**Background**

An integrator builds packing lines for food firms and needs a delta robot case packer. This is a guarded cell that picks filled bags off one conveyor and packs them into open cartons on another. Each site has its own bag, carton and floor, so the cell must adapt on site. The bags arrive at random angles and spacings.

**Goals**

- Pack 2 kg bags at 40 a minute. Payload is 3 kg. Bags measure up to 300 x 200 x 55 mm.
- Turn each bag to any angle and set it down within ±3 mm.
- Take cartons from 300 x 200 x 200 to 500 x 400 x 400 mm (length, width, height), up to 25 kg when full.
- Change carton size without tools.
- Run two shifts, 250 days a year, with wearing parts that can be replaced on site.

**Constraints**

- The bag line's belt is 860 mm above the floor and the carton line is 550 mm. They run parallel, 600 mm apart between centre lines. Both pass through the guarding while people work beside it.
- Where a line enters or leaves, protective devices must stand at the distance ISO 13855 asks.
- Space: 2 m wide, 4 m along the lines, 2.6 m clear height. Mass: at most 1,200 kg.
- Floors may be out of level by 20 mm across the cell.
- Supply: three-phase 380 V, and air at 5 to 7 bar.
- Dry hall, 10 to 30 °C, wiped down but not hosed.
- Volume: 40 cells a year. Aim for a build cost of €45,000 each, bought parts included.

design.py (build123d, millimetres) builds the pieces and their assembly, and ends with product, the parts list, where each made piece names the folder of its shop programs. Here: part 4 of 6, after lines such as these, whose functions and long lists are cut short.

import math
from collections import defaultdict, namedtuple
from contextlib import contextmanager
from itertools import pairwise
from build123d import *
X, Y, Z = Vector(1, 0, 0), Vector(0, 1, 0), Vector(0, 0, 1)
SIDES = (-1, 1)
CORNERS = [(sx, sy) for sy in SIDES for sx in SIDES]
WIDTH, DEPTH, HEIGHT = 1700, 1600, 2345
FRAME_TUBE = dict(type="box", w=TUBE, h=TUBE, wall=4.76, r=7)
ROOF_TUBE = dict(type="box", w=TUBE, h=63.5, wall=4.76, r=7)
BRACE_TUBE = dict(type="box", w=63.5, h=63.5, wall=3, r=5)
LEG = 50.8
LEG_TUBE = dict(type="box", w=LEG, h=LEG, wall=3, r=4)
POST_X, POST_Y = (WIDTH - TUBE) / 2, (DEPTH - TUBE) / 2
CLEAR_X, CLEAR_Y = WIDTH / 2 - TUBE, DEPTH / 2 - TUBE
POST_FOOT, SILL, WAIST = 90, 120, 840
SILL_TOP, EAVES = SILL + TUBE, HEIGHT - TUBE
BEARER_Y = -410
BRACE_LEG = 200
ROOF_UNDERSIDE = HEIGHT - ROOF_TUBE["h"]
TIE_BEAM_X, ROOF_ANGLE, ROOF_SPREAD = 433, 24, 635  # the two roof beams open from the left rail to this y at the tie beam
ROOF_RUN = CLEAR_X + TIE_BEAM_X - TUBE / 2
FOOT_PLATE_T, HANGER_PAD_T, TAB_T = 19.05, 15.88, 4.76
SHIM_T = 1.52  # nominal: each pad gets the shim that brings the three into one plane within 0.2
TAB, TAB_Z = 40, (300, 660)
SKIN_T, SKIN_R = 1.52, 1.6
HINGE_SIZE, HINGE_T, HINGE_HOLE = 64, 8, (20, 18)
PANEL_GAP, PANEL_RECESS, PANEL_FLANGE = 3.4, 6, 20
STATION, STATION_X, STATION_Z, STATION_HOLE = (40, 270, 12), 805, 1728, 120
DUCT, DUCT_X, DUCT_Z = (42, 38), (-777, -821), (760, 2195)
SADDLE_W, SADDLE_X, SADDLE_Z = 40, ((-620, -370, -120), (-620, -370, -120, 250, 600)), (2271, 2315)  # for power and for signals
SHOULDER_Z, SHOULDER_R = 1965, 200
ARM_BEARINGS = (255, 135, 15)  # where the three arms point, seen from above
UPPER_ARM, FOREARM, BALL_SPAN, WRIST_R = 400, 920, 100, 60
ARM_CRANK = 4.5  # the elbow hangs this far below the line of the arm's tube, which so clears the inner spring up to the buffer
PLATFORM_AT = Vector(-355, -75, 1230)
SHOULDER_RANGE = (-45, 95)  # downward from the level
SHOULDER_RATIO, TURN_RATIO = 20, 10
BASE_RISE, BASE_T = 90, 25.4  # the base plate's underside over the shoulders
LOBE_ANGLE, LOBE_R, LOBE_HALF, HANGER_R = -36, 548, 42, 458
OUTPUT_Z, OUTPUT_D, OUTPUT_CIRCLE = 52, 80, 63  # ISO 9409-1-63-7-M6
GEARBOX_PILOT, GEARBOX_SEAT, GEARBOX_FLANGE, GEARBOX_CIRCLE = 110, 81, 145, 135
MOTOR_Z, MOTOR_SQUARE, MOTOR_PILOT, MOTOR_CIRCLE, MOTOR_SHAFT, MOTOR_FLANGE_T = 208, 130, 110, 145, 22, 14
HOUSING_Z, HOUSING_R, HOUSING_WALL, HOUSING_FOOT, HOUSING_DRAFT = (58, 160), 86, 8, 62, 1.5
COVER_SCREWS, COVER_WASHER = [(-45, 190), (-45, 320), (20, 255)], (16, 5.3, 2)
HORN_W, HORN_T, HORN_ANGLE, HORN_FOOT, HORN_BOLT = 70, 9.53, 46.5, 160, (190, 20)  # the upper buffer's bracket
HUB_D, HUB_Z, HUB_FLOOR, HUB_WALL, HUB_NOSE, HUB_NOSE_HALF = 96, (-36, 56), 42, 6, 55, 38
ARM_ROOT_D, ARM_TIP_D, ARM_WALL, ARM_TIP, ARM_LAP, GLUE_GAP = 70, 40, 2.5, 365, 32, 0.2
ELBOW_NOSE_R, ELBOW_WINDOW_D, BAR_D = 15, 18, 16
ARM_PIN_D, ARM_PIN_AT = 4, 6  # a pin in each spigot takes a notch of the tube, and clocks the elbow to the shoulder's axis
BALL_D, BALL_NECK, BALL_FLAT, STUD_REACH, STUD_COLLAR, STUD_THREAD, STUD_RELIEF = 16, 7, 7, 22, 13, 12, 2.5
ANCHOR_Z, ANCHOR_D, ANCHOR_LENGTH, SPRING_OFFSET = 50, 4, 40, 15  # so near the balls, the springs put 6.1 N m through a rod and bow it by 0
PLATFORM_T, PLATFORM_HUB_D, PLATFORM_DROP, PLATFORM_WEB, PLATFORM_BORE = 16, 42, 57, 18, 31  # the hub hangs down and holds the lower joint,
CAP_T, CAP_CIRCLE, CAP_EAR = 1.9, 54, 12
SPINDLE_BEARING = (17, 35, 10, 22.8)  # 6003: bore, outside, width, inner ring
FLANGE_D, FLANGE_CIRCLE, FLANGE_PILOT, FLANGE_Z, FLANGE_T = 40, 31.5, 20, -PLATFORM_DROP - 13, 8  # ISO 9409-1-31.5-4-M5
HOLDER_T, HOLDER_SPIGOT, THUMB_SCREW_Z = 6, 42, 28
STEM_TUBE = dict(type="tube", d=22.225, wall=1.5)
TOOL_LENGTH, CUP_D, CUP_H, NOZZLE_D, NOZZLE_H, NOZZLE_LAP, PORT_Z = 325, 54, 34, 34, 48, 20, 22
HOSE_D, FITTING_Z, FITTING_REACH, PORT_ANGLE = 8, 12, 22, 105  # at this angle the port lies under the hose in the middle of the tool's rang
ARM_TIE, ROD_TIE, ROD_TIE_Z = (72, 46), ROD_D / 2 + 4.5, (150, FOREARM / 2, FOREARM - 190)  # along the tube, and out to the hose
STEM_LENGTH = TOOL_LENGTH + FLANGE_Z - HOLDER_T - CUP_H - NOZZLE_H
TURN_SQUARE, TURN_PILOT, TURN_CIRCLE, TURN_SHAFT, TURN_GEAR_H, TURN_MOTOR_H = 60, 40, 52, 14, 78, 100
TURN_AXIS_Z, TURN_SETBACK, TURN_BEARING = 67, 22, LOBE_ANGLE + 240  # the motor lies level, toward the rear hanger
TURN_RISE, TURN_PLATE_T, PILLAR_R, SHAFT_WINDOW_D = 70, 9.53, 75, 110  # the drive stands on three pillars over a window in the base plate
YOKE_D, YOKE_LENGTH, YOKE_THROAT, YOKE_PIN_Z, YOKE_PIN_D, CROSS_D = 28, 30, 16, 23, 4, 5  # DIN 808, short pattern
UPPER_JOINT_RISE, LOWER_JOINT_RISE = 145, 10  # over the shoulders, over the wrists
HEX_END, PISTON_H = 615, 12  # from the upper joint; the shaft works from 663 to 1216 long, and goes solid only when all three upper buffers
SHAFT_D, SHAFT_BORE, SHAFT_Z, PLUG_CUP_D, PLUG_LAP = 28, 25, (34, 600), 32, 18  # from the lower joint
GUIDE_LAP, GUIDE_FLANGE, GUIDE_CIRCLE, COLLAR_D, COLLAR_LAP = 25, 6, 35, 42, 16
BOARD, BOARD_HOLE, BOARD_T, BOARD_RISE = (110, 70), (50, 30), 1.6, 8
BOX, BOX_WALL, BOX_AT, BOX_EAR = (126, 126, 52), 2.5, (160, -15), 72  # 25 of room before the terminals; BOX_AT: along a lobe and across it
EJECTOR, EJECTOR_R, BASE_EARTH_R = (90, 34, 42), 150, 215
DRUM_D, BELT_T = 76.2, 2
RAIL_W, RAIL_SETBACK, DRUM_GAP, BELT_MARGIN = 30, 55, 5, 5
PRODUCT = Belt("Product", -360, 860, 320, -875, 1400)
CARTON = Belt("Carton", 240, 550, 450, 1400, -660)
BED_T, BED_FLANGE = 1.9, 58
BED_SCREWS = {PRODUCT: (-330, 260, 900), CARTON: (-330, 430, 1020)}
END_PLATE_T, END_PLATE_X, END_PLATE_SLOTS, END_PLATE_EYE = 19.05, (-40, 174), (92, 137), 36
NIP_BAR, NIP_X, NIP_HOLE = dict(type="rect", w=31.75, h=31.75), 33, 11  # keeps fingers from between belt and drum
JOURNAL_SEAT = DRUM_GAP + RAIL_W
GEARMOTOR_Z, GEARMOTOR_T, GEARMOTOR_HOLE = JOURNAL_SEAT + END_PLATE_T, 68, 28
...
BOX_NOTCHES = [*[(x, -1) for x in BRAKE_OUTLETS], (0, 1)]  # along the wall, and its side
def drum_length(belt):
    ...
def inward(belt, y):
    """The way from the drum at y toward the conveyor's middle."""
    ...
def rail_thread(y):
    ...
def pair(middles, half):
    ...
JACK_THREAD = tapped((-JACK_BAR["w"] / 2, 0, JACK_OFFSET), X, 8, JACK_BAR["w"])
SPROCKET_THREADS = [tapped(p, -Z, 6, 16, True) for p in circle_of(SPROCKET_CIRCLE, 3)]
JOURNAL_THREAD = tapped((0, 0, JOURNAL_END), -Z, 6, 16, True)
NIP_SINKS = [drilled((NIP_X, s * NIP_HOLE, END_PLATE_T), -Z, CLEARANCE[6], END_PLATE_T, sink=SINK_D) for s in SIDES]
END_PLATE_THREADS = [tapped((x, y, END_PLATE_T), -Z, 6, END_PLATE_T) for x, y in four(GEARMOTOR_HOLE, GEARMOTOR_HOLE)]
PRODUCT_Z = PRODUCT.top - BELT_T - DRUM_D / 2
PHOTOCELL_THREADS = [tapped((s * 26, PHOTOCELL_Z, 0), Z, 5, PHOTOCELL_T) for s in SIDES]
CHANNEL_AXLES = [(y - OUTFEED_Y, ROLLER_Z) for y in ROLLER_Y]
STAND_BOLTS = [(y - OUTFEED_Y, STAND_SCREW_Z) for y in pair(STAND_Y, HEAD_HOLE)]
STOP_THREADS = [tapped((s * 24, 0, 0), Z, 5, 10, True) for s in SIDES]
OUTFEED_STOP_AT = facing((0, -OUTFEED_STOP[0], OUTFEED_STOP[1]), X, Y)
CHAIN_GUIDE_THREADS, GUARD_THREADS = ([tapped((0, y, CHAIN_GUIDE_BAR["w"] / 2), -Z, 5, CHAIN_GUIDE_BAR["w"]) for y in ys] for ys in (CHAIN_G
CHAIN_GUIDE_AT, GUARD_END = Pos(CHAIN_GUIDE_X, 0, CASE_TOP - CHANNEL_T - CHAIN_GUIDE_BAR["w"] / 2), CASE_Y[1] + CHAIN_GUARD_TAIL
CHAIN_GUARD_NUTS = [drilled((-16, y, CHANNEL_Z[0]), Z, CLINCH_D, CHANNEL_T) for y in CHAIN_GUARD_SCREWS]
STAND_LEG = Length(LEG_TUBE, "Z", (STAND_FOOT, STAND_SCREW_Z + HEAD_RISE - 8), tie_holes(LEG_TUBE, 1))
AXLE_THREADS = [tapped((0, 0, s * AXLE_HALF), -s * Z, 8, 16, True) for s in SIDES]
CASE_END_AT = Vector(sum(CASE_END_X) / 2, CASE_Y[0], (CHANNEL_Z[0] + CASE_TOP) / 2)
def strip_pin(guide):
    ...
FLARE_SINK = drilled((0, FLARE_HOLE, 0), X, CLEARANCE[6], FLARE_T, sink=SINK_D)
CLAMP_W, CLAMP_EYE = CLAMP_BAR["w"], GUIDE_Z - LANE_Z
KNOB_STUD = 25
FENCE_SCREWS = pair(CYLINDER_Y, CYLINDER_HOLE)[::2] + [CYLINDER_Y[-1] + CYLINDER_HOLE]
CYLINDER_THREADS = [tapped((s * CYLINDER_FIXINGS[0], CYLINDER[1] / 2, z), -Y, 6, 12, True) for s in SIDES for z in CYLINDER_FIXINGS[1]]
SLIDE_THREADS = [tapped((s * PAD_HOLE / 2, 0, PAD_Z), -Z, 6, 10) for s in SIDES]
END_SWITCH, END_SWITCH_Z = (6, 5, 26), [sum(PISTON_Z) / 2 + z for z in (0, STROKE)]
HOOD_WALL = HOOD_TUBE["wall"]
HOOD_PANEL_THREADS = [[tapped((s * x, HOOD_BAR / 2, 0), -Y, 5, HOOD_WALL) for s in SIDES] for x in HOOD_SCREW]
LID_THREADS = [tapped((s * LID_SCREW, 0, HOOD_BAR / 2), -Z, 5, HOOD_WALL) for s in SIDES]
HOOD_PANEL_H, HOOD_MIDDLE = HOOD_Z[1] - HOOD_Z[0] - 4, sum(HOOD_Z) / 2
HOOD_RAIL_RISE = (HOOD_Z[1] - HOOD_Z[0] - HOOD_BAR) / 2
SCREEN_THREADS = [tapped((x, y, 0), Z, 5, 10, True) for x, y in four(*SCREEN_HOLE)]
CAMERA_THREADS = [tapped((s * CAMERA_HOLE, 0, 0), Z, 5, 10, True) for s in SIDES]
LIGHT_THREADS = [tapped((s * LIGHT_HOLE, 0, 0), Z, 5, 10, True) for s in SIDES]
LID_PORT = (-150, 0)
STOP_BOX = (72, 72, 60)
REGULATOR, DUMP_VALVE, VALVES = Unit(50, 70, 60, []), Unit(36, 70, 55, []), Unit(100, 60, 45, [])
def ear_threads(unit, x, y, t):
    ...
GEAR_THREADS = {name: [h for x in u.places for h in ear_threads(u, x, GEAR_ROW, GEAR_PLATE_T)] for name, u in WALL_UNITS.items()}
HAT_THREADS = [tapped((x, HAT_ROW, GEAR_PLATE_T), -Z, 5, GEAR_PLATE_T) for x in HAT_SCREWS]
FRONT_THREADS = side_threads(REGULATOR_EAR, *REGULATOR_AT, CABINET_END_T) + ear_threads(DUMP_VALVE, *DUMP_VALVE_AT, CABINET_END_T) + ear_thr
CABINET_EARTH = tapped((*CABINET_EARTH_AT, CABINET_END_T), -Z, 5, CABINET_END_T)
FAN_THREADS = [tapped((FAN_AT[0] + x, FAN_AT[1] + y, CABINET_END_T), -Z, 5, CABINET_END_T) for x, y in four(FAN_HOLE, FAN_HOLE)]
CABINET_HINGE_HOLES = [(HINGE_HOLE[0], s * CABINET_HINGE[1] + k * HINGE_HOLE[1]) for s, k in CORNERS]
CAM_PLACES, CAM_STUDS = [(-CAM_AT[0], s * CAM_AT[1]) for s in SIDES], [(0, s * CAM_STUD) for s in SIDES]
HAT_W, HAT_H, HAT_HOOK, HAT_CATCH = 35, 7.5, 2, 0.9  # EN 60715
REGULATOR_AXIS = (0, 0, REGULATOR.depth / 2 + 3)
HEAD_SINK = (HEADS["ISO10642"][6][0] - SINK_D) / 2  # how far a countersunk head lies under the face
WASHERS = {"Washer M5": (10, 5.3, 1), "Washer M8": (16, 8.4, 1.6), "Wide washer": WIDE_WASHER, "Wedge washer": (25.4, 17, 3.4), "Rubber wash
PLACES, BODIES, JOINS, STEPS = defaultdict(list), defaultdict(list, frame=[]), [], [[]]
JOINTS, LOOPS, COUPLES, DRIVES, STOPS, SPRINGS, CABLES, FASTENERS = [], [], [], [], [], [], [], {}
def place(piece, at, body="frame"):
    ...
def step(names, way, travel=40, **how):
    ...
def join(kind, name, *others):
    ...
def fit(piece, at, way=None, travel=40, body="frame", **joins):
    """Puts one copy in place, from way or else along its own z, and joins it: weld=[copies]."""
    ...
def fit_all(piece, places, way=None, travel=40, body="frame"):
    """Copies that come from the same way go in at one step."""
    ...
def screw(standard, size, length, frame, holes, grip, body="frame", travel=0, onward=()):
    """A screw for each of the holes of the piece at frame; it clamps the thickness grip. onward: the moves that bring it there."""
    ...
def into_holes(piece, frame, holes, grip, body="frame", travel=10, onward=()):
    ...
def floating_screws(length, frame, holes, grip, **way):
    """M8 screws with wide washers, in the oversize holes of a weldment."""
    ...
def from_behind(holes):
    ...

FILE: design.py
@contextmanager
def group(name, way=None, travel=100, **how):
    """What is fitted within is built on the bench, and then goes in as one."""
    STEPS.append([])
    yield
    steps = STEPS.pop()
    STEPS[-1].append({"group": name, "steps": steps})
    step(["@" + name], way, travel, **how) if way else step(["@" + name], None, **how)


def joint(name, kind, on, moves, at, axis, **more):
    JOINTS.append({"name": name, "type": kind, "on": on, "moves": moves, "at": at, "axis": axis, **more})


def copies(piece, shape):
    return [Compound.cast(shape.wrapped.Moved(at.wrapped)) for at in PLACES[piece]]


def bearing(name, at, way, inner_body, outer_body):
    return step([place(f"{name} inner ring", at, inner_body), place(f"{name} outer ring", at, outer_body)], way, 30)


# ---------------------------------------------------------------- The robot's pose
DRIVE_FRAMES = [Pos(0, 0, SHOULDER_Z) * Rot(Z=a) for a in ARM_BEARINGS]  # x outward along the arm, y toward its motor
SHOULDERS = [f * Pos(SHOULDER_R, 0, 0) * Rot(X=-90) for f in DRIVE_FRAMES]
BASE = DRIVE_FRAMES[0] * Pos(0, 0, BASE_RISE)
ON_BASE = BASE * Pos(0, 0, BASE_T)
PLATFORM = Pos(PLATFORM_AT) * Rot(Z=ARM_BEARINGS[0])


def shoulder_angle(k, platform):
    """Degrees below the level of arm k that bring the platform to a point."""
    out, side, up = point(DRIVE_FRAMES[k].inverse(), platform) - Vector(SHOULDER_R - WRIST_R, 0, 0)
    span = math.hypot(out, up)
    return math.degrees(math.atan2(-up, out) - math.acos((UPPER_ARM ** 2 + span ** 2 + side ** 2 - FOREARM ** 2) / (2 * UPPER_ARM * span)))


POSE = [shoulder_angle(k, PLATFORM_AT) for k in range(3)]
ARMS = [shoulder * Rot(Z=angle - ARM_CRANK) for shoulder, angle in zip(SHOULDERS, POSE)]
UPPER_JOINT, LOWER_JOINT = Vector(0, 0, SHOULDER_Z + UPPER_JOINT_RISE), PLATFORM_AT + Z * LOWER_JOINT_RISE
SHAFT_UP = (UPPER_JOINT - LOWER_JOINT).normalized()
LEVEL_PIN = Z.cross(SHAFT_UP).normalized()  # the crosses' pins in the yokes on gearbox and spindle
SLANT_PIN = SHAFT_UP.cross(LEVEL_PIN)
SPINDLE = facing(PLATFORM_AT, Z, LEVEL_PIN)
TOOL = SPINDLE * Pos(0, 0, FLANGE_Z)
NOZZLE = TOOL * Pos(0, 0, -HOLDER_T - STEM_LENGTH - NOZZLE_H) * Rot(Z=PORT_ANGLE)
FITTING = NOZZLE * facing(PORT_THREAD.at, X, Y)
BOARD_AT, EJECTOR_AT = (ON_BASE * facing(on_lobe(k, *at), Z, on_lobe(k, 0, 1)) for k, at in ((1, BOX_AT), (0, (EJECTOR_R, 0))))
TURN_GEARBOX = ON_BASE * Pos(0, 0, TURN_RISE) * Rot(Z=TURN_BEARING)
TURN_MOTOR = TURN_GEARBOX * TURN_INPUT


def reach(*at):
    return {f"shoulder {k + 1}": round(shoulder_angle(k, Vector(at)) - POSE[k], 1) for k in range(3)}


# ---------------------------------------------------------------- Frame
POSTS = {corner: Pos(corner[0] * POST_X, corner[1] * POST_Y, 0) for corner in CORNERS}
SILLS = {s: Pos(0, s * POST_Y, SILL + HALF) for s in SIDES}
WAISTS = {s: Rot(Z=90 - 90 * s) * Pos(POST_X, 0, WAIST - HALF) for s in SIDES}
SIDE_TOPS = {s: Pos(s * POST_X, 0, HEIGHT - HALF) * Rot(Z=-90 * s) for s in SIDES}
FRAME_LUG, BASE_LUG = SILLS[1] * facing(FRAME_EARTH.at, Y, Z), BASE * facing(BASE_EARTH.at, Z, on_lobe(2, 1))
HANGERS = [ON_BASE * facing(on_lobe(k, HANGER_R, 0, SHIM_T), Z, on_lobe(k, 1)) for k in range(3)]


def tab_place(sy, z):
    return facing((WIDTH / 2 - PANEL_RECESS - SKIN_T - TAB_T, sy * (CLEAR_Y - TAB / 2), z), X, -sy * Y)


def head_plate(side, y, z, leg):
    """The plate on a leg whose screws, at height z, carry the carton lane."""
    fit("Head plate", facing((CARTON.x + side * (LANE_HALF + LANE_SHIM_T), y, z + HEAD_RISE - HEAD_PLATE[1] / 2), side * X, side * Y), -side * X, weld=[leg])


def foot(size, x, y, plate_z, nut_height):
    """A levelling foot with its lock nut, under the plate at that height."""
    kind = "Large" if size == 20 else "Small"
    with group(f"foot {sum(len(PLACES[k + ' foot']) for k in ('Large', 'Small')) + 1}", -Z, 60):
        fit(f"{kind} foot", Pos(x, y, 0))
        fit(f"Nut M{size}", Pos(x, y, plate_z - nut_height), travel=90)


def earth(at, length):
    """A ring terminal under a screw of its own, on bare metal."""
    fit("Earth lug", at, travel=15)
    screw("ISO7380", 5, length, at, [drilled((0, 0, 0), -Z, 5, length)], 1)


def build_frame():
    """MIG fillets and butt seams throughout."""
    post = {}
    with group("frame", Z):
        post[-1, -1] = fit("Front left post", POSTS[-1, -1])
        left = [fit("Side sill", Pos(-POST_X, 0, SILL + HALF), Y, weld=[post[-1, -1]]), fit("Waist rail", WAISTS[-1], Y, weld=[post[-1, -1]])]
        post[-1, 1] = fit("Rear left post", POSTS[-1, 1], Y, weld=left)
        sills = [fit(name, SILLS[s], X, weld=[post[-1, s]]) for name, s in (("Front sill", -1), ("Rear sill", 1))]
        post[1, -1] = fit("Front right post", POSTS[1, -1], X, weld=sills[:1])
        right = [fit("Side sill", Pos(POST_X, 0, SILL + HALF), Y, weld=[post[1, -1]]), fit("Waist rail", WAISTS[1], Y, weld=[post[1, -1]])]
        post[1, 1] = fit("Rear right post", POSTS[1, 1], X, 120, weld=[*right, sills[1]])
        bearer = fit("Bearer", Pos(0, BEARER_Y, SILL_TOP - ROOF_TUBE["h"] / 2), Z, 120, weld=[left[0], right[0]])
        sides = {s: fit("Side top rail", SIDE_TOPS[s], Z, weld=[post[s, -1], post[s, 1]]) for s in SIDES}
        ends = {s: fit("End top rail", Pos(0, s * POST_Y, HEIGHT - HALF) * Rot(Z=90 - 90 * s), Z, 120, weld=[post[-1, s], post[1, s], *sides.values()]) for s in SIDES}
        for sx, sy in CORNERS:
            inset = (BRACE_LEG - BRACE_TUBE["w"] / math.sqrt(2)) / 2
            long_side = Vector(-sx, 0, -1)
            fit("Knee brace", facing((sx * (CLEAR_X - inset), sy * POST_Y, EAVES - inset), Vector(sx, 0, -1).cross(long_side), (sx, 0, -1)), long_side, weld=[post[sx, sy], ends[sy]])
        roof_z = (ROOF_UNDERSIDE + HEIGHT) / 2
        tie = fit("Tie beam", Pos(TIE_BEAM_X, 0, roof_z) * Rot(Z=90), Z, 100, weld=ends.values())
        middle = (ROOF_RUN / 2 - CLEAR_X, ROOF_SPREAD - ROOF_RUN / 2 * math.tan(math.radians(ROOF_ANGLE)))
        beams = [fit("Roof beam", Pos(middle[0], s * middle[1], roof_z) * Rot(X=90 - 90 * s) * Rot(Z=ROOF_ANGLE), Z, 100, weld=[sides[-1], tie]) for s in SIDES]
        for at, beam in zip(HANGERS, (beams[0], tie, beams[1])):
            hanger = fit("Hanger", at * Pos(0, 0, HANGER_PAD_T), -Z, weld=[beam])
            fit("Hanger pad", at, -Z, weld=[hanger])
        for y, beam in zip(LANE_POST_Y, (bearer, sills[1])):
            for s in SIDES:
                head_plate(s, y, LANE_Z, fit("Lane post", Pos(CARTON.x + s * LEG_X, y, 0), weld=[beam]))
        for corner in CORNERS:
            fit("Foot plate", POSTS[corner] * Pos(0, 0, POST_FOOT - FOOT_PLATE_T), -Z, weld=[post[corner]])
        for sy in SIDES:
            for z in TAB_Z:
                fit("Panel tab", tab_place(sy, z), weld=[post[1, sy]])
        for x in DUCT_X:
            fit("Cable duct", Pos(x, DEPTH / 2, DUCT_Z[0]), Y, weld=[post[-1, 1]])
        for places, z in zip(SADDLE_X, SADDLE_Z):
            for x in places:
                fit("Cable saddle", facing((x - SADDLE_W / 2, DEPTH / 2, z), X, -Z), Y, weld=[ends[1]])
        for sx, sy in CORNERS:
            foot(20, sx * POST_X, sy * POST_Y, POST_FOOT - FOOT_PLATE_T, 18)
    for s, sill, ties in zip(SIDES, sills, (STAND_TIES, HOOD_TIES)):
        for hole in cabinet_seats(s) + ties:
            fit("Rivet nut", SILLS[s] * facing(hole.at, -hole.along), crimp=[sill])
    earth(FRAME_LUG, 8)


def cap_tubes(places):
    return [fit("Tube cap", at, press=[tube_name]) for at, tube_name in places]


# ---------------------------------------------------------------- Robot
def build_shoulder(k):
    at, arm, n = SHOULDERS[k], ARMS[k], k + 1
    out, link, rotor_body = way_in(at, Z), f"arm {n}", f"rotor {n}"
    with group(f"shoulder {n}", -Z, 30):
        housing = fit("Drive housing", at)
        for hole in HOUSING_FOOT_HOLES[4:]:
            fit("Dowel 8x24", at * facing(hole.at + hole.along * 12, -hole.along), press=[housing])
        _, output, sun = step([place("Shoulder gearbox", at), place("Shoulder output", arm, link), place("Shoulder sun", at, rotor_body)], out, 120)
        screw("ISO4762", 5, 25, at, GEARBOX_THREADS, GEARBOX_SEAT - HOUSING_Z[0] - HOUSING_COUNTERBORES[0].depth)
        stator, *_, rotor = step([*[place(f"Shoulder {part}", at) for part in ("stator", "brake", "encoder")], place("Shoulder rotor", at, rotor_body)], out, 60)
        join("clamp", sun, rotor)
        screw("ISO4762", 8, 30, at, MOTOR_THREADS, MOTOR_FLANGE_T)
        screw("ISO4762", 6, 20, at, [SUN_THREAD], SUN_GRIP, rotor_body, travel=90)
        fit("Dowel 6x16", arm * Pos(OUTPUT_DOWEL - Z * 8), -out, 20, link, press=[output])
        with group(link, -out, 20):
            hub = fit("Arm hub", arm, body=link)
            fit("Dowel 4x8", arm * Pos(HUB_PIN.at.X, 0, -ARM_ROOT_D / 2), -out, 20, link, press=[hub])
            arm_tube = fit("Arm tube", arm * facing((0, 0, 0), X, Z), body=link, glue=[hub])
            with group(f"elbow head {n}", way_in(arm, X), 40):
                head = fit("Elbow head", arm * Pos(ARM_TIP, 0, 0), body=link, glue=[arm_tube])
                fit("Dowel 4x8", arm * Pos(ARM_TIP - ARM_PIN_AT, 0, -ARM_TIP_D / 2), -out, 20, link, press=[head])
                fit("Elbow bar", arm * Pos(ELBOW), travel=60, body=link, glue=[head])
                fit("Dowel 4x20", arm * facing(ELBOW + X * (ELBOW_NOSE_R - 20), X), body=link, press=[head])
            for s in SIDES:
                fit("Ball stud", arm * facing(ELBOW + Z * (s * BALL_SPAN / 2), -s * Z), s * out, 20, link)
        screw("ISO4762", 6, 20, arm, OUTPUT_THREADS, OUTPUT_Z - HUB_FLOOR, link)
    screw("ISO4762", 10, 40, at, HOUSING_FOOT_HOLES[:4], BASE_T)
    tilted, down = at * COVER_TILT, way_in(at, Y)
    with group(f"cover {n}", out, 350):
        cover = fit("Motor cover", tilted)
        for hole in COVER_HOLES:
            fit("Rubber washer", tilted * facing(hole.at, -hole.along), glue=[cover])
    screw("ISO4762", 5, 40, tilted, COVER_HOLES, BASE_T + COVER_WASHER[2])
    for hole in from_behind(COVER_HOLES):
        for piece, lift in (("Washer M5", 0), ("Lock nut", WASHERS["Washer M5"][2])):
            step([place(piece, tilted * facing(hole.at - hole.along * lift, -hole.along))], None, path=[down * 11, way_in(at, X) * -150, down * 200])
    joint(f"shoulder {n}", "hinge", "frame", link, at.position, out, range=[round(a - POSE[k], 1) for a in SHOULDER_RANGE])
    joint(rotor_body, "hinge", "frame", rotor_body, point(at, 0, 0, MOTOR_Z), out)
    COUPLES.append({"follows": rotor_body, "drive": f"shoulder {n}", "ratio": SHOULDER_RATIO, "between": [sun, output], "unit": True})
    DRIVES.append({"joint": f"shoulder {n}", "by": [stator, rotor], "rated": 90, "peak": 270, "speed": 900, "brake": True})


def build_robot():
    with group("robot", path=[[0, 0, -320], [0, -1600, 0]]):
        plate = fit("Base plate", BASE)
        fit_all("Buffer", [BASE * facing(h.at, -h.along) for h in each_arm([BUFFER_THREAD])], travel=15)
        for k in range(3):
            at = ON_BASE * Rot(Z=120 * k)
            with group(f"upper buffer {k + 1}", Z, 20):
                fit("Buffer bracket", at)
                fit("Buffer", at * facing(HORN_THREAD.at, -HORN_THREAD.along), travel=15)
        screw("ISO4762", 8, 30, BASE, each_arm(HORN_THREADS), HORN_T)
        fit_all("Rotation pillar", [BASE * Pos(h.at) for h in each_arm([PILLAR_THREAD])])
        with group("rotation drive", Z, 100):
            fit("Rotation plate", ON_BASE * Pos(0, 0, TURN_RISE - TURN_PLATE_T))
            turning = facing(TURN_GEARBOX.position, Z, LEVEL_PIN)
            _, output, sun = step([place("Rotation gearbox", TURN_GEARBOX), place("Rotation output", turning, "upper yoke"), place("Rotation sun", TURN_MOTOR, "rotor 4")], Z, 60)
            screw("ISO4762", 5, 20, TURN_GEARBOX, TURN_THREADS, TURN_PLATE_T)
            stator, rotor = step([place("Rotation stator", TURN_MOTOR), place("Rotation rotor", TURN_MOTOR, "rotor 4")], way_in(TURN_MOTOR, Z))
            join("clamp", sun, rotor)
            screw("ISO4762", 5, 16, TURN_MOTOR, TURN_MOTOR_THREADS, 8)
            screw("ISO4762", 4, 12, TURN_MOTOR, [TURN_SUN_THREAD], TURN_SUN_GRIP, "rotor 4", travel=50)
        screw("ISO4762", 8, 90, BASE, each_arm([PILLAR_THREAD]), TURN_RISE)
        for k in range(3):
            build_shoulder(k)
        fit_all("Board spacer", [BASE * Pos(h.at) for h in BOARD_HOLES])
        fit("Brake board", BOARD_AT * Pos(0, 0, BOARD_RISE))
        screw("ISO4762", 3, 16, BASE, BOARD_HOLES, BOARD_RISE + BOARD_T)
        with group("board box", Z, 70):
            fit("Board box", BOARD_AT)
            fit_all("Notch grommet", [BOARD_AT * Pos(x, side * BOX[1] / 2, 0) * Rot(Z=90 - 90 * side) for x, side in BOX_NOTCHES], -Z, 25)
        screw("ISO4762", 5, 12, BASE, BOX_HOLES, 4)
        fit("Ejector", EJECTOR_AT)
        screw("ISO4762", 5, 12, BASE, EJECTOR_HOLES, 5)
        earth(BASE_LUG, 10)
        for at in HANGERS[:2]:
            fit("Dowel 10x30", at * Pos(0, 0, -18), press=[plate])
        fit_all("Hanger shim", [at * Pos(0, 0, -SHIM_T) for at in HANGERS])
    for at in HANGERS:
        into_holes("Wedge washer", at, HANGER_PAD_HOLES, BASE_T + SHIM_T)
        screw("ISO4762", 16, 45, at, HANGER_PAD_HOLES, BASE_T + SHIM_T + WASHERS["Wedge washer"][2])
    joint("tool rotation", "hinge", "frame", "upper yoke", UPPER_JOINT, Z, range=[-180, 180])
    joint("rotor 4", "hinge", "frame", "rotor 4", point(TURN_MOTOR, 0, 0, TURN_GEAR_H), way_in(TURN_MOTOR, Z))
    COUPLES.append({"follows": "rotor 4", "drive": "tool rotation", "ratio": TURN_RATIO, "between": [sun, output], "unit": True})
    DRIVES.append({"joint": "tool rotation", "by": [stator, rotor], "rated": 12, "peak": 30, "speed": 1500, "brake": False})


def yoke_pin(frame, body, *into):
    fit("Spring pin", frame * facing((0, YOKE_D / 2, YOKE_PIN_Z), -Y), body=body, press=into)


def build_shaft():
    top, inner, outer, bottom = facing(UPPER_JOINT, Z, LEVEL_PIN), facing(UPPER_JOINT, -SHAFT_UP, SLANT_PIN), facing(LOWER_JOINT, SHAFT_UP, SLANT_PIN), facing(LOWER_JOINT, -Z, LEVEL_PIN)
    collar = outer * Pos(0, 0, COLLAR_TOP)
    with group("shaft", path=[[0, 0, -300], [0, -1600, 0]]):
        with group("inner shaft", SHAFT_UP):
            hexagon = fit("Hex shaft", inner, body="inner shaft")
            guide = fit("Shaft guide", collar * Pos(0, 0, SHIM_T), SHAFT_UP, 340, "outer shaft")
            fit("Guide shim", collar, -SHAFT_UP, 450, "outer shaft")
            piston = fit("Piston", inner * Pos(0, 0, HEX_END), body="inner shaft")
            screw("ISO4762", 5, 16, inner, [HEX_THREAD], PISTON_H - PISTON_SINK[1], "inner shaft")
        with group("outer shaft", -SHAFT_UP, 450):
            shaft_tube = fit("Shaft tube", outer, body="outer shaft")
            fit("Shaft collar", collar, body="outer shaft", glue=[shaft_tube])
            plug = fit("Shaft plug", outer, -SHAFT_UP, body="outer shaft", glue=[shaft_tube])
        screw("ISO4762", 3, 16, collar, COLLAR_THREADS, SHIM_T + GUIDE_FLANGE, "outer shaft")
        first, _, second = step([place("Gearbox yoke", top, "upper yoke"), place("Upper cross", inner, "upper cross"), place("Hex yoke", inner, "inner shaft")], SHAFT_UP)
        yoke_pin(inner, "inner shaft", second, hexagon)
        third, _, fourth = step([place("Stub yoke", outer, "outer shaft"), place("Lower cross", outer, "lower cross"), place("Stub yoke", bottom, "spindle")], -SHAFT_UP)
        yoke_pin(outer, "outer shaft", third, plug)
    yoke_pin(top, "upper yoke", first, "Rotation output-1")
    with group("platform", -Z, 30):
        fit("Platform", PLATFORM, body="platform")
        for hole in PLATFORM_THREADS:
            fit("Ball stud", PLATFORM * facing(hole.at - hole.along * STUD_REACH, hole.along), way_in(PLATFORM, -hole.along), 15, "platform")
        lower, upper = (SPINDLE * Pos(0, 0, z) for z in BEARING_Z)
        with group("spindle", -Z, 60):
            fit("Bearing cap", PLATFORM * Pos(0, 0, -PLATFORM_DROP - CAP_T), body="platform")
            bearing("Spindle bearing", lower, Z, "spindle", "platform")
            fit("Outer spacer", lower * Pos(0, 0, SPINDLE_BEARING[2]), body="platform")
            fit("Inner spacer", lower * Pos(0, 0, SPINDLE_BEARING[2]), body="spindle")
            bearing("Spindle bearing", upper, Z, "spindle", "platform")
            spindle = fit("Spindle", SPINDLE, -Z, 70, "spindle")
            fit("Spindle nut", SPINDLE * Pos(0, 0, BEARING_TOP), body="spindle")
            fit("Dowel 5x12", SPINDLE * Pos(FLANGE_DOWEL - Z * 5), -Z, body="spindle", press=[spindle])
        screw("ISO7380", 4, 8, PLATFORM, CAP_THREADS, CAP_T, "platform", travel=25)
    yoke_pin(bottom, "spindle", fourth, spindle)
    length = (UPPER_JOINT - LOWER_JOINT).length
    ends = [length - COLLAR_TOP - SHIM_T - GUIDE_FLANGE - YOKE_LENGTH, length - HEX_END - SHAFT_Z[1] - SHIM_T]
    joint("upper cross", "hinge", "upper yoke", "upper cross", UPPER_JOINT, LEVEL_PIN)
    joint("shaft swing", "hinge", "upper cross", "inner shaft", UPPER_JOINT, SLANT_PIN)
    joint("telescope", "slide", "inner shaft", "outer shaft", collar.position, SHAFT_UP, range=[round(ends[1], 1), round(ends[0], 1)])
    STOPS.extend({"joint": "telescope", "at": round(at, 1), "between": [guide, other]} for at, other in zip(ends, (second, piston)))
    joint("lower cross", "hinge", "outer shaft", "lower cross", LOWER_JOINT, SLANT_PIN)
    joint("lower yoke", "hinge", "lower cross", "spindle", LOWER_JOINT, LEVEL_PIN)
    joint("platform bearing", "hinge", "spindle", "platform", PLATFORM_AT, Z)


def build_forearms():
    """The sockets are bonded on the two balls of a length gauge, which also turns their cups the same way."""
    for k in range(3):
        tangent, radial, anchors = way_in(DRIVE_FRAMES[k], Y), way_in(DRIVE_FRAMES[k], X), []
        for s, letter in zip(SIDES, "ab"):
            body = f"rod {k + 1}{letter}"
            elbow, wrist = point(ARMS[k], ELBOW + Z * (s * BALL_SPAN / 2)), PLATFORM_AT + radial * WRIST_R + tangent * (s * BALL_SPAN / 2)
            along = (wrist - elbow).normalized()
            out = (tangent - along * tangent.dot(along)).normalized() * s
            with group(body, out, 20):
                rod_tube = fit("Forearm tube", facing(elbow, along, out), body=body)
                for end in (facing(elbow, along, out), facing(wrist, -along, out)):
                    socket = fit("Socket", end, way_in(end, -Z), body=body, glue=[rod_tube])
                    fit("Liner", end * facing((0, 0, 0), X), -out, body=body, press=[socket])
                    fit("Spring anchor", end * facing((0, -ANCHOR_LENGTH / 2, ANCHOR_Z), Y), body=body, press=[socket])
            joint(f"elbow {k + 1}{letter}", "ball", f"arm {k + 1}", body, elbow, along)
            LOOPS.append({"type": "ball", "between": [body, "platform"], "at": wrist})
            normal = along.cross(tangent).normalized()
            anchors.append([(body, ball + along * z + normal * (side * SPRING_OFFSET)) for ball, z in ((elbow, ANCHOR_Z), (wrist, -ANCHOR_Z)) for side in SIDES])
        for (first, a), (second, b) in zip(*anchors):
            start = a + tangent * (ANCHOR_D / 2)
            spring = fit("Rod spring", facing(start, tangent), normal * (1 if (a - wrist).dot(normal) > 0 else -1), 20, first)
            SPRINGS.append({"copy": spring, "from": [first, start], "to": [second, b - tangent * (ANCHOR_D / 2)]})


def build_gripper():
    fit("Tool holder", TOOL, -Z, body="spindle")
    screw("ISO4762", 5, 12, SPINDLE, FLANGE_THREADS, HOLDER_T, "spindle")
    with group("gripper", -Z, 50):
        stem = fit("Gripper stem", TOOL, body="spindle")
        fit("Nozzle", NOZZLE, -Z, body="spindle", glue=[stem])
        fit("Suction cup", NOZZLE, -Z, body="spindle")
        fit("Hose fitting", FITTING, body="spindle")
    fit("Thumb screw", TOOL * facing((0, STEM_TUBE["d"] / 2, -THUMB_SCREW_Z), Y), body="spindle")
    join("tie", *step([place("Arm tie", ARMS[0] * facing((ARM_TIE[0], 0, 0), X, -Z), "arm 1")], None, in_place="tied"), "Arm tube-1")
    for z in ROD_TIE_Z:
        join("tie", *step([place("Hose tie", PLACES["Forearm tube"][0] * Pos(0, 0, z), "rod 1a")], None, in_place="tied"), "Forearm tube-1")


# ---------------------------------------------------------------- Cabinet
CABINET = Pos(CABINET_AT)
GEAR = facing((CABINET_X[1] - GEAR_RISE, CABINET_AT.Y, CABINET_AT.Z), -X, -Y)
ON_GEAR = GEAR * Pos(0, 0, GEAR_PLATE_T)
CABINET_FRONT, CABINET_REAR = (facing((CABINET_AT.X, y, CABINET_AT.Z), -Y, X) for y in (CABINET_Y[0] + CABINET_END_T, CABINET_Y[1]))
ON_FRONT = CABINET_FRONT * Pos(0, 0, CABINET_END_T)
CABINET_SIDES = {s: facing((CABINET_X[0], CABINET_AT.Y + s * CABINET_HINGE[0], CABINET_AT.Z), -X, s * Y) for s in SIDES}
GLAND_AT = CABINET_REAR * Pos(MAINS_PORT) * Rot(Y=180)

GEAR_LUG, CABINET_LUG = ON_GEAR * Pos(EARTH_AT), CABINET_REAR * Pos(CABINET_EARTH.at)


def build_cabinet():
    w = CABINET_SIZE[0] / 2
    fixings = [drilled((-w, y, z), X, 5, 5) for y, z in STILE_FIXINGS]
    with group("cabinet", -Y, 1700):
        shell = fit("Cabinet shell", CABINET)
        top = fit("Cabinet top", CABINET, weld=[shell])
        front = fit("Cabinet front", CABINET_FRONT, weld=[shell, top])
        rear = fit("Cabinet rear", CABINET_REAR, Y, weld=[shell, top])
        for y in CRADLE_Y:
            fit("Cradle", Pos(PRODUCT.x, y, PRODUCT_Z), weld=[top])
        fit("Cabinet ledge", Pos(CABINET_X[0], 0, CABINET_TOP), weld=[top])
        for y, z in STILE_FIXINGS + MULLION_FIXINGS:
            fit("Clinch nut", CABINET * facing((CABINET_T - w, y, z), X), press=[top if z > 0 else shell])
        posts = [drilled((w - GEAR_RISE, y, z), X, 6, GEAR_RISE) for y, z in four(*GEAR_FIXINGS)]
        for hole in posts:
            fit("Standoff", CABINET * facing(hole.at + X * GEAR_RISE, -X), X, press=[shell])
        fit("Release button", ON_FRONT * Pos(RELEASE_AT))
        fit("Button nut", CABINET_FRONT * Pos(*RELEASE_AT, -3), Y)
        with group("switchgear", -X, 560):
            fit("Gear plate", GEAR)
            for name, unit in WALL_UNITS.items():
                fit_all(name, [ON_GEAR * Pos(x, GEAR_ROW) for x in unit.places])
                screw("ISO4762", 5, 10, GEAR, GEAR_THREADS[name], 3)
            hat = fit("Top hat rail", ON_GEAR * Pos(0, HAT_ROW))
            screw("ISO7380", 5, 8, GEAR, HAT_THREADS, 1)
            earth(GEAR_LUG, 8)
        screw("ISO4762", 6, 16, CABINET, posts, GEAR_PLATE_T)
        earth(CABINET_LUG, 6)
        fit("Cable gland", GLAND_AT)
        fit("Fan", CABINET_REAR * Pos(FAN_AT) * Rot(Y=180))
        screw("ISO4762", 5, 8, CABINET_REAR, from_behind(FAN_THREADS), 3, travel=60)
        regulator = ON_FRONT * Pos(REGULATOR_AT)
        step([place("Filter regulator", regulator), place("Regulator knob", regulator * Pos(REGULATOR_AXIS) * facing((0, REGULATOR.height / 2, 0), Y))], -Y)
        fit("Dump valve", ON_FRONT * Pos(DUMP_VALVE_AT))
        step([place("Valve island", ON_FRONT * Pos(VALVES_AT)), *[place("Clamp regulator", ON_FRONT * Pos(*VALVES_AT, VALVES.depth) * Pos(x, 0)) for x in (-10, 20)]], -Y)
        screw("ISO4762", 5, 8, CABINET_FRONT, FRONT_THREADS, 3)
        fit("Signal entry", CABINET_FRONT * Pos(FRONT_PORT), travel=10, press=[front])
        for name, at in zip(ENTRIES, REAR_PORTS):
            fit(name, CABINET_REAR * Pos(*at, CABINET_END_T) * Rot(Y=180), travel=10, press=[rear])
        for s, side in CABINET_SIDES.items():
            with group(f"cabinet stile {s + 2}", -X, 40):
                stile = fit("Cabinet stile", side)
                for x, y in CABINET_HINGE_HOLES:
                    fit("Clinch nut", side * facing((x, y, 0), -Z), press=[stile])
        screw("ISO7380", 5, 10, CABINET, fixings, CABINET_T)
    for s in SIDES:
        floating_screws(20, SILLS[s], cabinet_seats(s), CABINET_T, travel=70, onward=[Y * -s * 150, X * -1000])
    for name, unit in RAIL_UNITS.items():
        for x in unit.places:
            swing = {"at": point(ON_GEAR, x, HAT_ROW + HAT_W / 2, HAT_H), "axis": way_in(ON_GEAR, -X), "angle": 3}
            join("snap", *step([place(name, ON_GEAR * Pos(x, HAT_ROW))], None, turn=swing, path=[Z * 2.1, X * -800]), hat)
    for s in SIDES:
        build_cabinet_door(s, shell)
    mullion = facing((CABINET_X[0], CABINET_AT.Y, CABINET_AT.Z), -X, Y)
    fit("Cabinet mullion", mullion, travel=300)
    screw("ISO7380", 5, 10, mullion, [drilled((*at, 0), -Z, 5, 5) for at in MULLION_FIXINGS], CABINET_T, travel=300)


def build_cabinet_door(end, shell):
    at, body, latches = CABINET_SIDES[end], f"{'front' if end < 0 else 'rear'} cabinet door", []
    hinges = [at * facing((0, s * CABINET_HINGE[1], CABINET_T + HINGE_T), Y, Z) for s in SIDES]
    with group(body, -X, 300):
        door = fit("Cabinet door", at, body=body)
        fit("Door pull", at * Pos(-CAM_AT[0], 0, CABINET_T), body=body)
        fit_all("Nut M4", [at * facing((x - CAM_AT[0], y, 0), -Z) for x, y in PULL_STUDS], body=body)
        for k, (x, y) in enumerate(CAM_PLACES, 1):
            inside, latch = at * facing((x, y, 0), -Z, -X), f"{body} latch {k}"
            for stud in CAM_STUDS:
                fit("Door stud", inside * Pos(*stud, -CABINET_T), -X, body=body, press=[door])
            latches.append((latch, inside.position, step([place("Latch housing", inside, body), place("Latch cam", inside, latch)], X)))
            fit_all("Nut M4", [inside * Pos(*stud, 3) for stud in CAM_STUDS], body=body)
        for hinge in hinges:
            step([place("Hinge post leaf", hinge), place("Hinge door leaf", hinge, body)], -X)
            screw("ISO7380", 5, 10, hinge, LEAF_THREADS, CABINET_T, body)
    screw("ISO4762", 5, 8, at, [drilled((x, y, CABINET_T), -Z, 5, CABINET_T) for x, y in CABINET_HINGE_HOLES], HINGE_T - 5.2)
    pin, r = point(at, 0, 0, CABINET_T + HINGE_T), FRAME_TUBE["r"]
    corner = Vector(pin.X + WIDTH / 2 - r, CLEAR_Y + r - abs(pin.Y))  # the post's outer edge stops the open door
    swing = math.floor(10 * math.degrees(math.atan2(corner.Y, corner.X) + math.acos((r - HINGE_T) / corner.length))) / 10
    joint(body, "hinge", "frame", body, pin, -end * Z, range=[0, swing], holds_by="hand", after={latch: 90 for latch, *_ in latches})
    STOPS.extend([{"joint": body, "at": 0, "between": [door, shell]}, {"joint": body, "at": swing, "between": [door, f"{'Front' if end < 0 else 'Rear'} left post-1"]}])
    for latch, axis_at, unit in latches:
        joint(latch, "hinge", body, latch, axis_at, X, holds_by=unit)


# ---------------------------------------------------------------- Conveyors
def rail_place(belt, side):
    return Pos(belt.x + side * (drum_length(belt) / 2 + DRUM_GAP), 0, belt.top - BELT_T - DRUM_D / 2) * Rot(Y=90 - 90 * side)


def drum_end(belt, y, side):
    return facing((belt.x + side * drum_length(belt) / 2, y, belt.top - BELT_T - DRUM_D / 2), side * X, side * Y)


def rail_screws(length, belt, side, ys, grip):
    screw("ISO4762", 8, length, rail_place(belt, side), [rail_thread(y) for y in ys], grip)


def build_belt(belt, drive_side, **arrival):
    """Bed, rails, both drums in their end plates, and the belt, which is spliced in place."""
    name, middle, tubes = belt.name.lower(), Pos(belt.x, 0, belt.top - BELT_T - DRUM_D / 2), {}
    with group(f"{name} conveyor", **arrival):
        fit(f"{belt.name} bed", middle)
        for s in SIDES:
            fit(f"{belt.name} rail", rail_place(belt, s), s * X)
            screw("ISO4762", 8, 16, rail_place(belt, s), from_behind([rail_thread(y) for y in BED_SCREWS[belt]]), BED_T)
        for end, y in (("head", belt.head), ("tail", belt.tail)):
            body, way = f"{name} {end} drum", inward(belt, y)
            with group(body, -way * Y, 220):
                tubes[end] = fit(f"{belt.name} drum tube", middle * facing((0, y, 0), X), body=body)
                journals = {s: fit("Drive journal" if (end, s) == ("head", drive_side) else "Idle journal", drum_end(belt, y, s), body=body, press=[tubes[end]]) for s in SIDES}
                if (belt, end) == (CARTON, "head"):
                    fit("Drum sprocket", drum_end(belt, y, drive_side), travel=130, body=body)
                    screw("ISO4762", 6, 35, drum_end(belt, y, drive_side), SPROCKET_THREADS, SPROCKET_T, body)
                for s in SIDES:
                    shoulder = drum_end(belt, y, s) * Pos(0, 0, JOURNAL_SEAT)
                    join("press", bearing("Drum bearing", shoulder, s * X, body, "frame")[0], journals[s])
                    plate = facing(shoulder.position, s * X, way * Y)
                    fit("End plate", plate, travel=100)
                    if (belt, end, s) != (CARTON, "head", drive_side):
                        fit("Nip cover", plate, way * Y, 160)
                        fit("Nip guard", plate * Pos(NIP_X, 0, -SKIN_T - NIP_BAR["w"] / 2), way * Y, 160)
                        screw("ISO10642", 6, 35, plate, NIP_SINKS, HEAD_SINK)
            for s in SIDES:
                ys = [y + way * x for x in END_PLATE_SLOTS][:1 if (belt, end, s) == (CARTON, "head", 1) else 2]  # a guide clamp's screw takes the other slot
                into_holes("Washer M8", rail_place(belt, s), [rail_thread(y) for y in ys], END_PLATE_T)
                rail_screws(35, belt, s, ys, END_PLATE_T + WASHERS["Washer M8"][2])
            joint(body, "hinge", "frame", body, point(middle, 0, y, 0), X)
        loop, = step([place(f"{belt.name} belt", middle * facing((0, belt.head, 0), X, Y))], None, in_place="threaded")  # led round both drums, then hot-spliced
        for s in SIDES:
            way, y = inward(belt, belt.tail), belt.tail + inward(belt, belt.tail) * JACK_X
            jack = facing(point(rail_place(belt, s), RAIL_W + END_PLATE_T / 2, y, 0), Z, -way * Y)
            fit("Jack block", jack, s * X)
            rail_screws(35, belt, s, [y], END_PLATE_T)
            screw("ISO4017", 8, JACK_SCREW, jack, [JACK_THREAD], JACK_SCREW - (JACK_X - END_PLATE_X[1]) - JACK_BAR["w"] / 2)
    COUPLES.append({"follows": f"{name} tail drum", "drive": f"{name} head drum", "between": [tubes["tail"], tubes["head"]], "belt": loop})


def build_gearmotor(belt, side):
    end, body = drum_end(belt, belt.head, side), f"{belt.name.lower()} head drum"
    at = end * Pos(0, 0, GEARMOTOR_Z)
    fit("Key", end, way_in(end, X), 10, body)
    case, sleeve = step([place("Gearmotor", at), place("Gearmotor sleeve", at, body)], side * X, 70)
    screw("ISO4762", 6, 80, end * Pos(0, 0, JOURNAL_SEAT), END_PLATE_THREADS, GEARMOTOR_T)
    fit("Shaft washer", at * Pos(0, 0, GEARMOTOR_T), body=body)
    screw("ISO4762", 6, 16, end, [JOURNAL_THREAD], GEARMOTOR_Z + GEARMOTOR_T + 3 - JOURNAL_END, body)
    rated, peak, speed = (28, 32, 525) if belt == PRODUCT else (35, 50, 420)  # the bag belt's inverter runs at 62.5 Hz
    DRIVES.append({"joint": body, "by": [case, sleeve], "rated": rated, "peak": peak, "speed": speed, "brake": False})


def on_rail(belt, side, y):
    """On a rail's outer face: z outward, y up."""
    return facing(point(rail_place(belt, side), RAIL_W, y, 0), side * X, side * Y)


def build_photocell(belt, side, y):
    at = on_rail(belt, side, y)
    with group(f"photocell {len(PLACES['Photocell']) + 1}", side * X, 40):
        fit("Photocell plate", at)
        fit("Photocell", at * Pos(0, PHOTOCELL_Z) * Rot(Y=180))
        screw("ISO4762", 5, 8, at, PHOTOCELL_THREADS, 3)
    rail_screws(16, belt, side, [y], PHOTOCELL_T)


def shim_rails(belt, ys, wall, onward):
    """Screws the conveyor between its carriers, whose plates are that thick."""
    for s in SIDES:
        fit_all("Lane shim", [on_rail(belt, s, y) for y in ys], Z, 60)
        floating_screws(25, rail_place(belt, s), [rail_thread(y) for y in pair(ys, HEAD_HOLE)], LANE_SHIM_T + wall, onward=onward)


def build_product_conveyor():
    build_belt(PRODUCT, -1, path=[[0, 0, 80], [0, -2400, 0]])
    shim_rails(PRODUCT, CRADLE_Y, CRADLE_T, [Z * 120, Y * -1600])
    build_photocell(PRODUCT, -1, PHOTOCELL_Y)


def cylinder_place(y):
    return facing((CYLINDER_X, y, CYLINDER_Z), -X, Y)


def build_carton_conveyor():
    cap_tubes([(Pos(CARTON.x + s * LEG_X, y, LANE_POST.span[1]), f"Lane post-{2 * k + j + 1}") for k, y in enumerate(LANE_POST_Y) for j, s in enumerate(SIDES)])
    build_belt(CARTON, 1, path=[[0, 0, 90], [0, -2400, 0]])
    shim_rails(CARTON, LANE_POST_Y, HEAD_PLATE_T, [Z * 200, Y * -1700])
    build_gearmotor(CARTON, 1)
    step([place("Fence", Pos(CARTON.x - LANE_HALF, 0, 0))], None, path=[X * -20, Z * 200, Y * -1600])
    rail_screws(16, CARTON, -1, FENCE_SCREWS, FENCE_T)
    clamp_force = round(CLAMP_PRESSURE / 10 * math.pi * CYLINDER_BORE ** 2 / 4)
    for y, name, pad, (rated, peak) in zip(CYLINDER_Y, ("front stop", "side clamp", "hold-back clamp"), ("Stop pad", "Clamp pad", "Stop pad"), ((245, 340), *[(clamp_force, clamp_force)] * 2)):
        nose = cylinder_place(y)
        with group(name, Z, 120):
            barrel, piston, *_ = step([place("Cylinder body", nose), place("Cylinder slide", nose, name), *[place("Cylinder switch", nose * Pos(0, -CYLINDER[1] / 2, z)) for z in END_SWITCH_Z]], Z)
            fit("Cylinder bracket", Pos(CARTON.x + LANE_HALF, y, 0), -Z)
            screw("ISO4762", 6, 16, nose, CYLINDER_THREADS, BRACKET_T)
            fit(pad, nose * Pos(0, 0, PAD_Z + PAD_BAR["h"] / 2), body=name)
            screw("ISO10642", 6, 20, nose, SLIDE_THREADS, PAD_BAR["h"] + HEAD_SINK, name)
        rail_screws(20, CARTON, 1, pair([y], CYLINDER_HOLE), BRACKET_T)
        joint(name, "slide", "frame", name, nose.position, -X, range=[0, STROKE])
        STOPS.extend({"joint": name, "at": at, "between": [piston, barrel]} for at in (0, STROKE))
        DRIVES.append({"joint": name, "by": [barrel, piston], "rated": rated, "peak": peak, "speed": 300, "brake": False})
    for y in CARTON_EYES:
        build_photocell(CARTON, 1, y)
    fit("Sensor box", on_rail(CARTON, 1, SENSOR_BOX_Y))
    rail_screws(20, CARTON, 1, pair([SENSOR_BOX_Y], SENSOR_BOX_HOLE), SENSOR_BOX_EAR)


def channel_place(side):
    return Pos(CARTON.x + side * LANE_HALF, OUTFEED_Y, 0) * Rot(Z=90 - 90 * side)


def channel_bolts(length, side, places, grip, floating=False):
    """Screws from outside through a channel's web, with their nuts."""
    at, holes = channel_place(side), [drilled((0, y, z), -X, 8, CHANNEL_T) for y, z in places]
    floating_screws(length, at, holes, grip) if floating else screw("ISO4762", 8, length, at, holes, grip)
    fit_all("Nut M8", [at * facing(h.at, -h.along) for h in from_behind(holes)], travel=15)


def guide_clamp(side, y, packing=0):
    fit("Guide clamp", Pos(CARTON.x + side * (LANE_HALF + packing + CLAMP_W / 2), y, LANE_Z), side * X)


def build_stand(k, y):
    with group(f"stand {k}", -Z, 120):
        legs = [fit("Stand leg", Pos(CARTON.x - LEG_X, y, 0))]
        bars = [fit("Stand bar", Pos(CARTON.x, y, z), X, weld=legs) for z in STAND_BARS]
        legs.append(fit("Stand leg", Pos(CARTON.x + LEG_X, y, 0), X, weld=bars))
        for s, leg in zip(SIDES, legs):
            head_plate(s, y, STAND_SCREW_Z, leg)
            fit("Leg plate", Pos(CARTON.x + s * LEG_X, y, STAND_FOOT - LEG_PLATE_T), -Z, weld=[leg])
        for s, leg in zip(SIDES, legs):
            foot(12, CARTON.x + s * LEG_X, y, STAND_FOOT - LEG_PLATE_T, 10.8)
            cap_tubes([(Pos(CARTON.x + s * LEG_X, y, STAND_LEG.span[1]), leg)])


def fit_stop_box(at, t):
    step([place("Stop box", at), place("Stop button", at * Pos(0, 0, STOP_BOX[2]))], way_in(at, Z))
    screw("ISO7380", 5, 10, at, STOP_THREADS, t)


def build_chain_case():
    """The right channel with its end, the chain's guide, and the idler in its slot."""
    at, axis = channel_place(1), facing((CARTON.x, IDLER_Y, LANE_Z), X, Y)
    case = fit("Roller channel", at)
    fit("Chain case end", at * facing(CASE_END_AT, -Y, X), weld=[case])
    for hole in from_behind(CHAIN_GUARD_NUTS):
        fit("Clinch nut", at * facing(hole.at, Z), travel=10, press=[case])
    fit("Chain guide", at * CHAIN_GUIDE_AT, -X, 60)
    screw("ISO7380", 5, 12, at * CHAIN_GUIDE_AT, CHAIN_GUIDE_THREADS, CHANNEL_T)
    _, idler = step([place("Idler stud", axis), place("Idler sprocket", axis, "chain idler")], -X, 60)
    slide = facing((CARTON.x + LANE_HALF + END_PLATE_T / 2, IDLER_Y, LANE_Z), Z, Y)
    fit("Jack block", slide, X)
    screw("ISO4762", 8, 35, axis, AXLE_THREADS[1:], CHANNEL_T + END_PLATE_T)
    screw("ISO4017", 8, 90, slide, [JACK_THREAD], IDLER_Y - JACK_BAR["w"] / 2 - OUTFEED_Y - CASE_Y[0] + CASE_END_T)
    joint("chain idler", "hinge", "frame", "chain idler", point(axis, 0, 0, CHAIN_X), X)
    return idler


def build_outfeed():
    with group("outfeed", -Y, 200):
        shells = []
        for s in SIDES:
            with group(f"channel {s + 2}", s * X, 60):
                if s > 0:
                    idler = build_chain_case()
                else:
                    fit("Left channel", channel_place(s))
                    fit_stop_box(channel_place(s) * OUTFEED_STOP_AT, CHANNEL_T)
                for y in OUTFEED_GUIDE.rods:
                    guide_clamp(s, y)
                channel_bolts(40, s, [(s * y, LANE_Z) for y in OUTFEED_RODS], CLAMP_W)
            if s < 0:
                for k, y in enumerate(ROLLER_Y, 1):
                    at = facing((CARTON.x, y, ROLLER_Z), X, Y)
                    shells.append(step([place("Roller axle", at), place("Roller shell", at, f"roller {k}")], X, 60)[1])
                    joint(f"roller {k}", "hinge", "frame", f"roller {k}", at.position, X)
            screw("ISO7380", 8, 16, channel_place(s), [drilled((0, y, z), -X, 8, CHANNEL_T) for y, z in CHANNEL_AXLES], CHANNEL_T)
        for k, y in enumerate(STAND_Y, 1):
            build_stand(k, y)
        for s in SIDES:
            shims = [place("Lane shim", facing((CARTON.x + s * LANE_HALF, y, STAND_SCREW_Z), s * X, -s * Y)) for y in STAND_Y]
            step(shims, None, path=[Z * -55, Y * 150, Z * -450])  # from below, as a guide clamp stands over one
            channel_bolts(25, s, STAND_BOLTS, LANE_SHIM_T + HEAD_PLATE_T, floating=True)
    floating_screws(20, SILLS[-1], STAND_TIES, LEG_TUBE["wall"], travel=LEG + 20)
    chain, = step([place("Chain", facing((CARTON.x + CHAIN_X, CARTON.head, LANE_Z), X, Y))], None, in_place="threaded")
    COUPLES.extend({"follows": f"roller {k}", "drive": "carton head drum", "between": [shell, "Drum sprocket-1"], "belt": chain} for k, shell in enumerate(shells, 1))
    COUPLES.append({"follows": "chain idler", "drive": "carton head drum", "between": [idler, "Drum sprocket-1"], "belt": chain})
    step([place("Sprocket guard", channel_place(1))], None, path=[Z * 150, Y * -1600])
    screw("ISO7380", 5, 16, channel_place(1) * CHAIN_GUIDE_AT, GUARD_THREADS, CHANNEL_T + SKIN_T)
    with group("chain guard", path=[Z * -62, Y * -1550]):
        fit("Sprocket skirt", channel_place(1), weld=[fit("Chain guard", channel_place(1))])
    screw("ISO7380", 5, 8, channel_place(1), CHAIN_GUARD_NUTS, SKIN_T)


def build_guide(guide, side, face, rod_kind, packing=()):
    at = Pos(face, 0, GUIDE_Z) * Rot(Y=90 - 90 * side)
    packing = [*packing, 0, 0, 0]
    if guide is not OUTFEED_GUIDE:
        for y, extra in zip(guide.rods, packing):
            guide_clamp(side, y, extra)
            rail_screws(60 if extra else 40, CARTON, side, [y], CLAMP_W + extra)
    rods = [at * facing((GUIDE_WALL + GUIDE_CARRIER["h"], y, 0), X) for y in guide.rods]
    fit_all(f"{rod_kind} guide rod", rods, travel=ROD_LENGTHS[rod_kind] if rod_kind == "Long" else 60)
    fit(f"{guide.name} carrier", at * Pos(GUIDE_WALL + GUIDE_CARRIER["h"] / 2, 0, 0), Z)
    screw("ISO10642", 6, 20, at, [drilled((GUIDE_WALL, y, 0), X, 6, 6) for y in guide.rods], HEAD_SINK)
    with group(f"guide strip {len(PLACES['Guide cap']) + 1}", path=[Y * (guide.span[0] - guide.span[1] - 10), Z * 400, Y * -3000]):
        fit("Guide cap", at * facing((0, guide.span[0], 0), -Y, X), press=[fit(f"{guide.name} strip", at)])
    flare = at * Pos(GUIDE_WALL - FLARE_T, guide.span[1], 0)
    fit("Guide flare", flare, -side * X)
    for frame, hole in ((at, strip_pin(guide)), (flare, FLARE_SINK)):
        screw("ISO10642", 6, 16, frame, [hole], HEAD_SINK)
    fit_all("Star knob", [Pos(CARTON.x + side * (LANE_HALF + extra + CLAMP_W / 2), y, GUIDE_Z + GUIDE_ROD_D / 2 + KNOB_STUD) for y, extra in zip(guide.rods, packing)])


def build_guides():
    build_guide(OUTFEED_GUIDE, -1, GUIDE_LEFT, "Short")
    build_guide(OUTFEED_GUIDE, 1, GUIDE_RIGHT, "Long")
    build_guide(INFEED_GUIDE, -1, GUIDE_LEFT, "Short")
    build_guide(LANE_GUIDE, 1, GUIDE_NARROW, "Long", [END_PLATE_T])


# ---------------------------------------------------------------- Hood, doors and panels
HOOD = Pos(HOOD_X, HOOD_Y, 0)
LID = HOOD * Pos(0, 0, HOOD_Z[1])
SCREEN_AT, STOP_AT = (HOOD * facing((-HOOD_CLEAR[0] / 2, 0, z), -X, -Y) for z in (SCREEN_Z, STOP_Z))
ISOLATOR_AT = HOOD * facing((-HOOD_SIZE[0] / 2, (HOOD_SIZE[1] - HOOD_BAR) / 2, ISOLATOR_Z), -X, -Y)


def build_hood():
    reach_x, reach_y = ((s - HOOD_BAR) / 2 for s in HOOD_SIZE)
    walls = {"front": (0, 0, -reach_y, 0), "left": (1, -reach_x, 0, -90), "right": (1, reach_x, 0, 90), "rear": (0, 0, reach_y, 180)}  # each turned so that y points inward
    wall = {name: HOOD * Pos(x, y, HOOD_MIDDLE) * Rot(Z=turn) for name, (_, x, y, turn) in walls.items()}

    def rails(name, way, *posts):
        return [fit(("Hood end rail", "Hood side rail")[walls[name][0]], wall[name] * Pos(0, 0, s * HOOD_RAIL_RISE), way, weld=posts) for s in SIDES]

    def post(sx, sy, way, on):
        piece = {(1, -1): "Curtain post", (-1, 1): "Isolator post"}.get((sx, sy), "Hood post")
        return fit(piece, HOOD * Pos(sx * reach_x, sy * reach_y, 0), way, weld=on)

    with group("hood", Y, 700):
        first = post(-1, -1, Z, [])
        second = post(1, -1, X, rails("front", X, first))
        third, fourth = post(-1, 1, Y, rails("left", Y, first)), post(1, 1, Y, rails("right", Y, second))
        rails("rear", Y, third, fourth)
        for (sx, sy), leg in zip(CORNERS, (first, second, third, fourth)):
            fit("Leg plate", HOOD * Pos(sx * reach_x, sy * reach_y, STAND_FOOT - LEG_PLATE_T), -Z, weld=[leg])
        for sx, sy in CORNERS:
            foot(12, HOOD_X + sx * reach_x, HOOD_Y + sy * reach_y, STAND_FOOT - LEG_PLATE_T, 10.8)
        for name, piece in (("left", "Hood screen panel"), ("right", "Hood side panel"), ("front", "Hood end panel"), ("rear", "Hood end panel")):
            fit(piece, wall[name] * facing((0, HOOD_BAR / 2, 0), Y, -X), Z, HOOD_PANEL_H + 10)
            for s in SIDES:
                screw("ISO7380", 5, 8, wall[name] * Pos(0, 0, s * HOOD_RAIL_RISE), HOOD_PANEL_THREADS[walls[name][0]], SKIN_T)
        fit("Touch screen", SCREEN_AT)
        screw("ISO7380", 5, 10, SCREEN_AT, SCREEN_THREADS, SKIN_T)
        fit_stop_box(STOP_AT, SKIN_T)
        fit("Isolator", ISOLATOR_AT)
        screw("ISO4762", 5, 8, ISOLATOR_AT, ear_threads(ISOLATOR, 0, 0, 0), 3, travel=100)
        with group("lid", Z, 130):
            fit("Hood lid", LID)
            for piece, y, holes in (("Camera", 0, CAMERA_THREADS), ("Bar light", -LIGHT_Y, LIGHT_THREADS), ("Bar light", LIGHT_Y, LIGHT_THREADS)):
                fit(piece, LID * Pos(0, y, 0) * Rot(X=180))
                screw("ISO7380", 5, 10, LID * Pos(0, y, 0) * Rot(X=180), holes, LID_T)
            fit("Grommet", LID * Pos(LID_PORT), travel=10)
        for name in ("front", "rear"):
            screw("ISO7380", 5, 10, wall[name] * Pos(0, 0, HOOD_RAIL_RISE), LID_THREADS, LID_T)
    floating_screws(25, SILLS[1], HOOD_TIES, HOOD_WALL, travel=HOOD_BAR + 25)
    build_gearmotor(PRODUCT, -1)


STATION_AT = facing((STATION_X, -DEPTH / 2, STATION_Z), -Y, X)
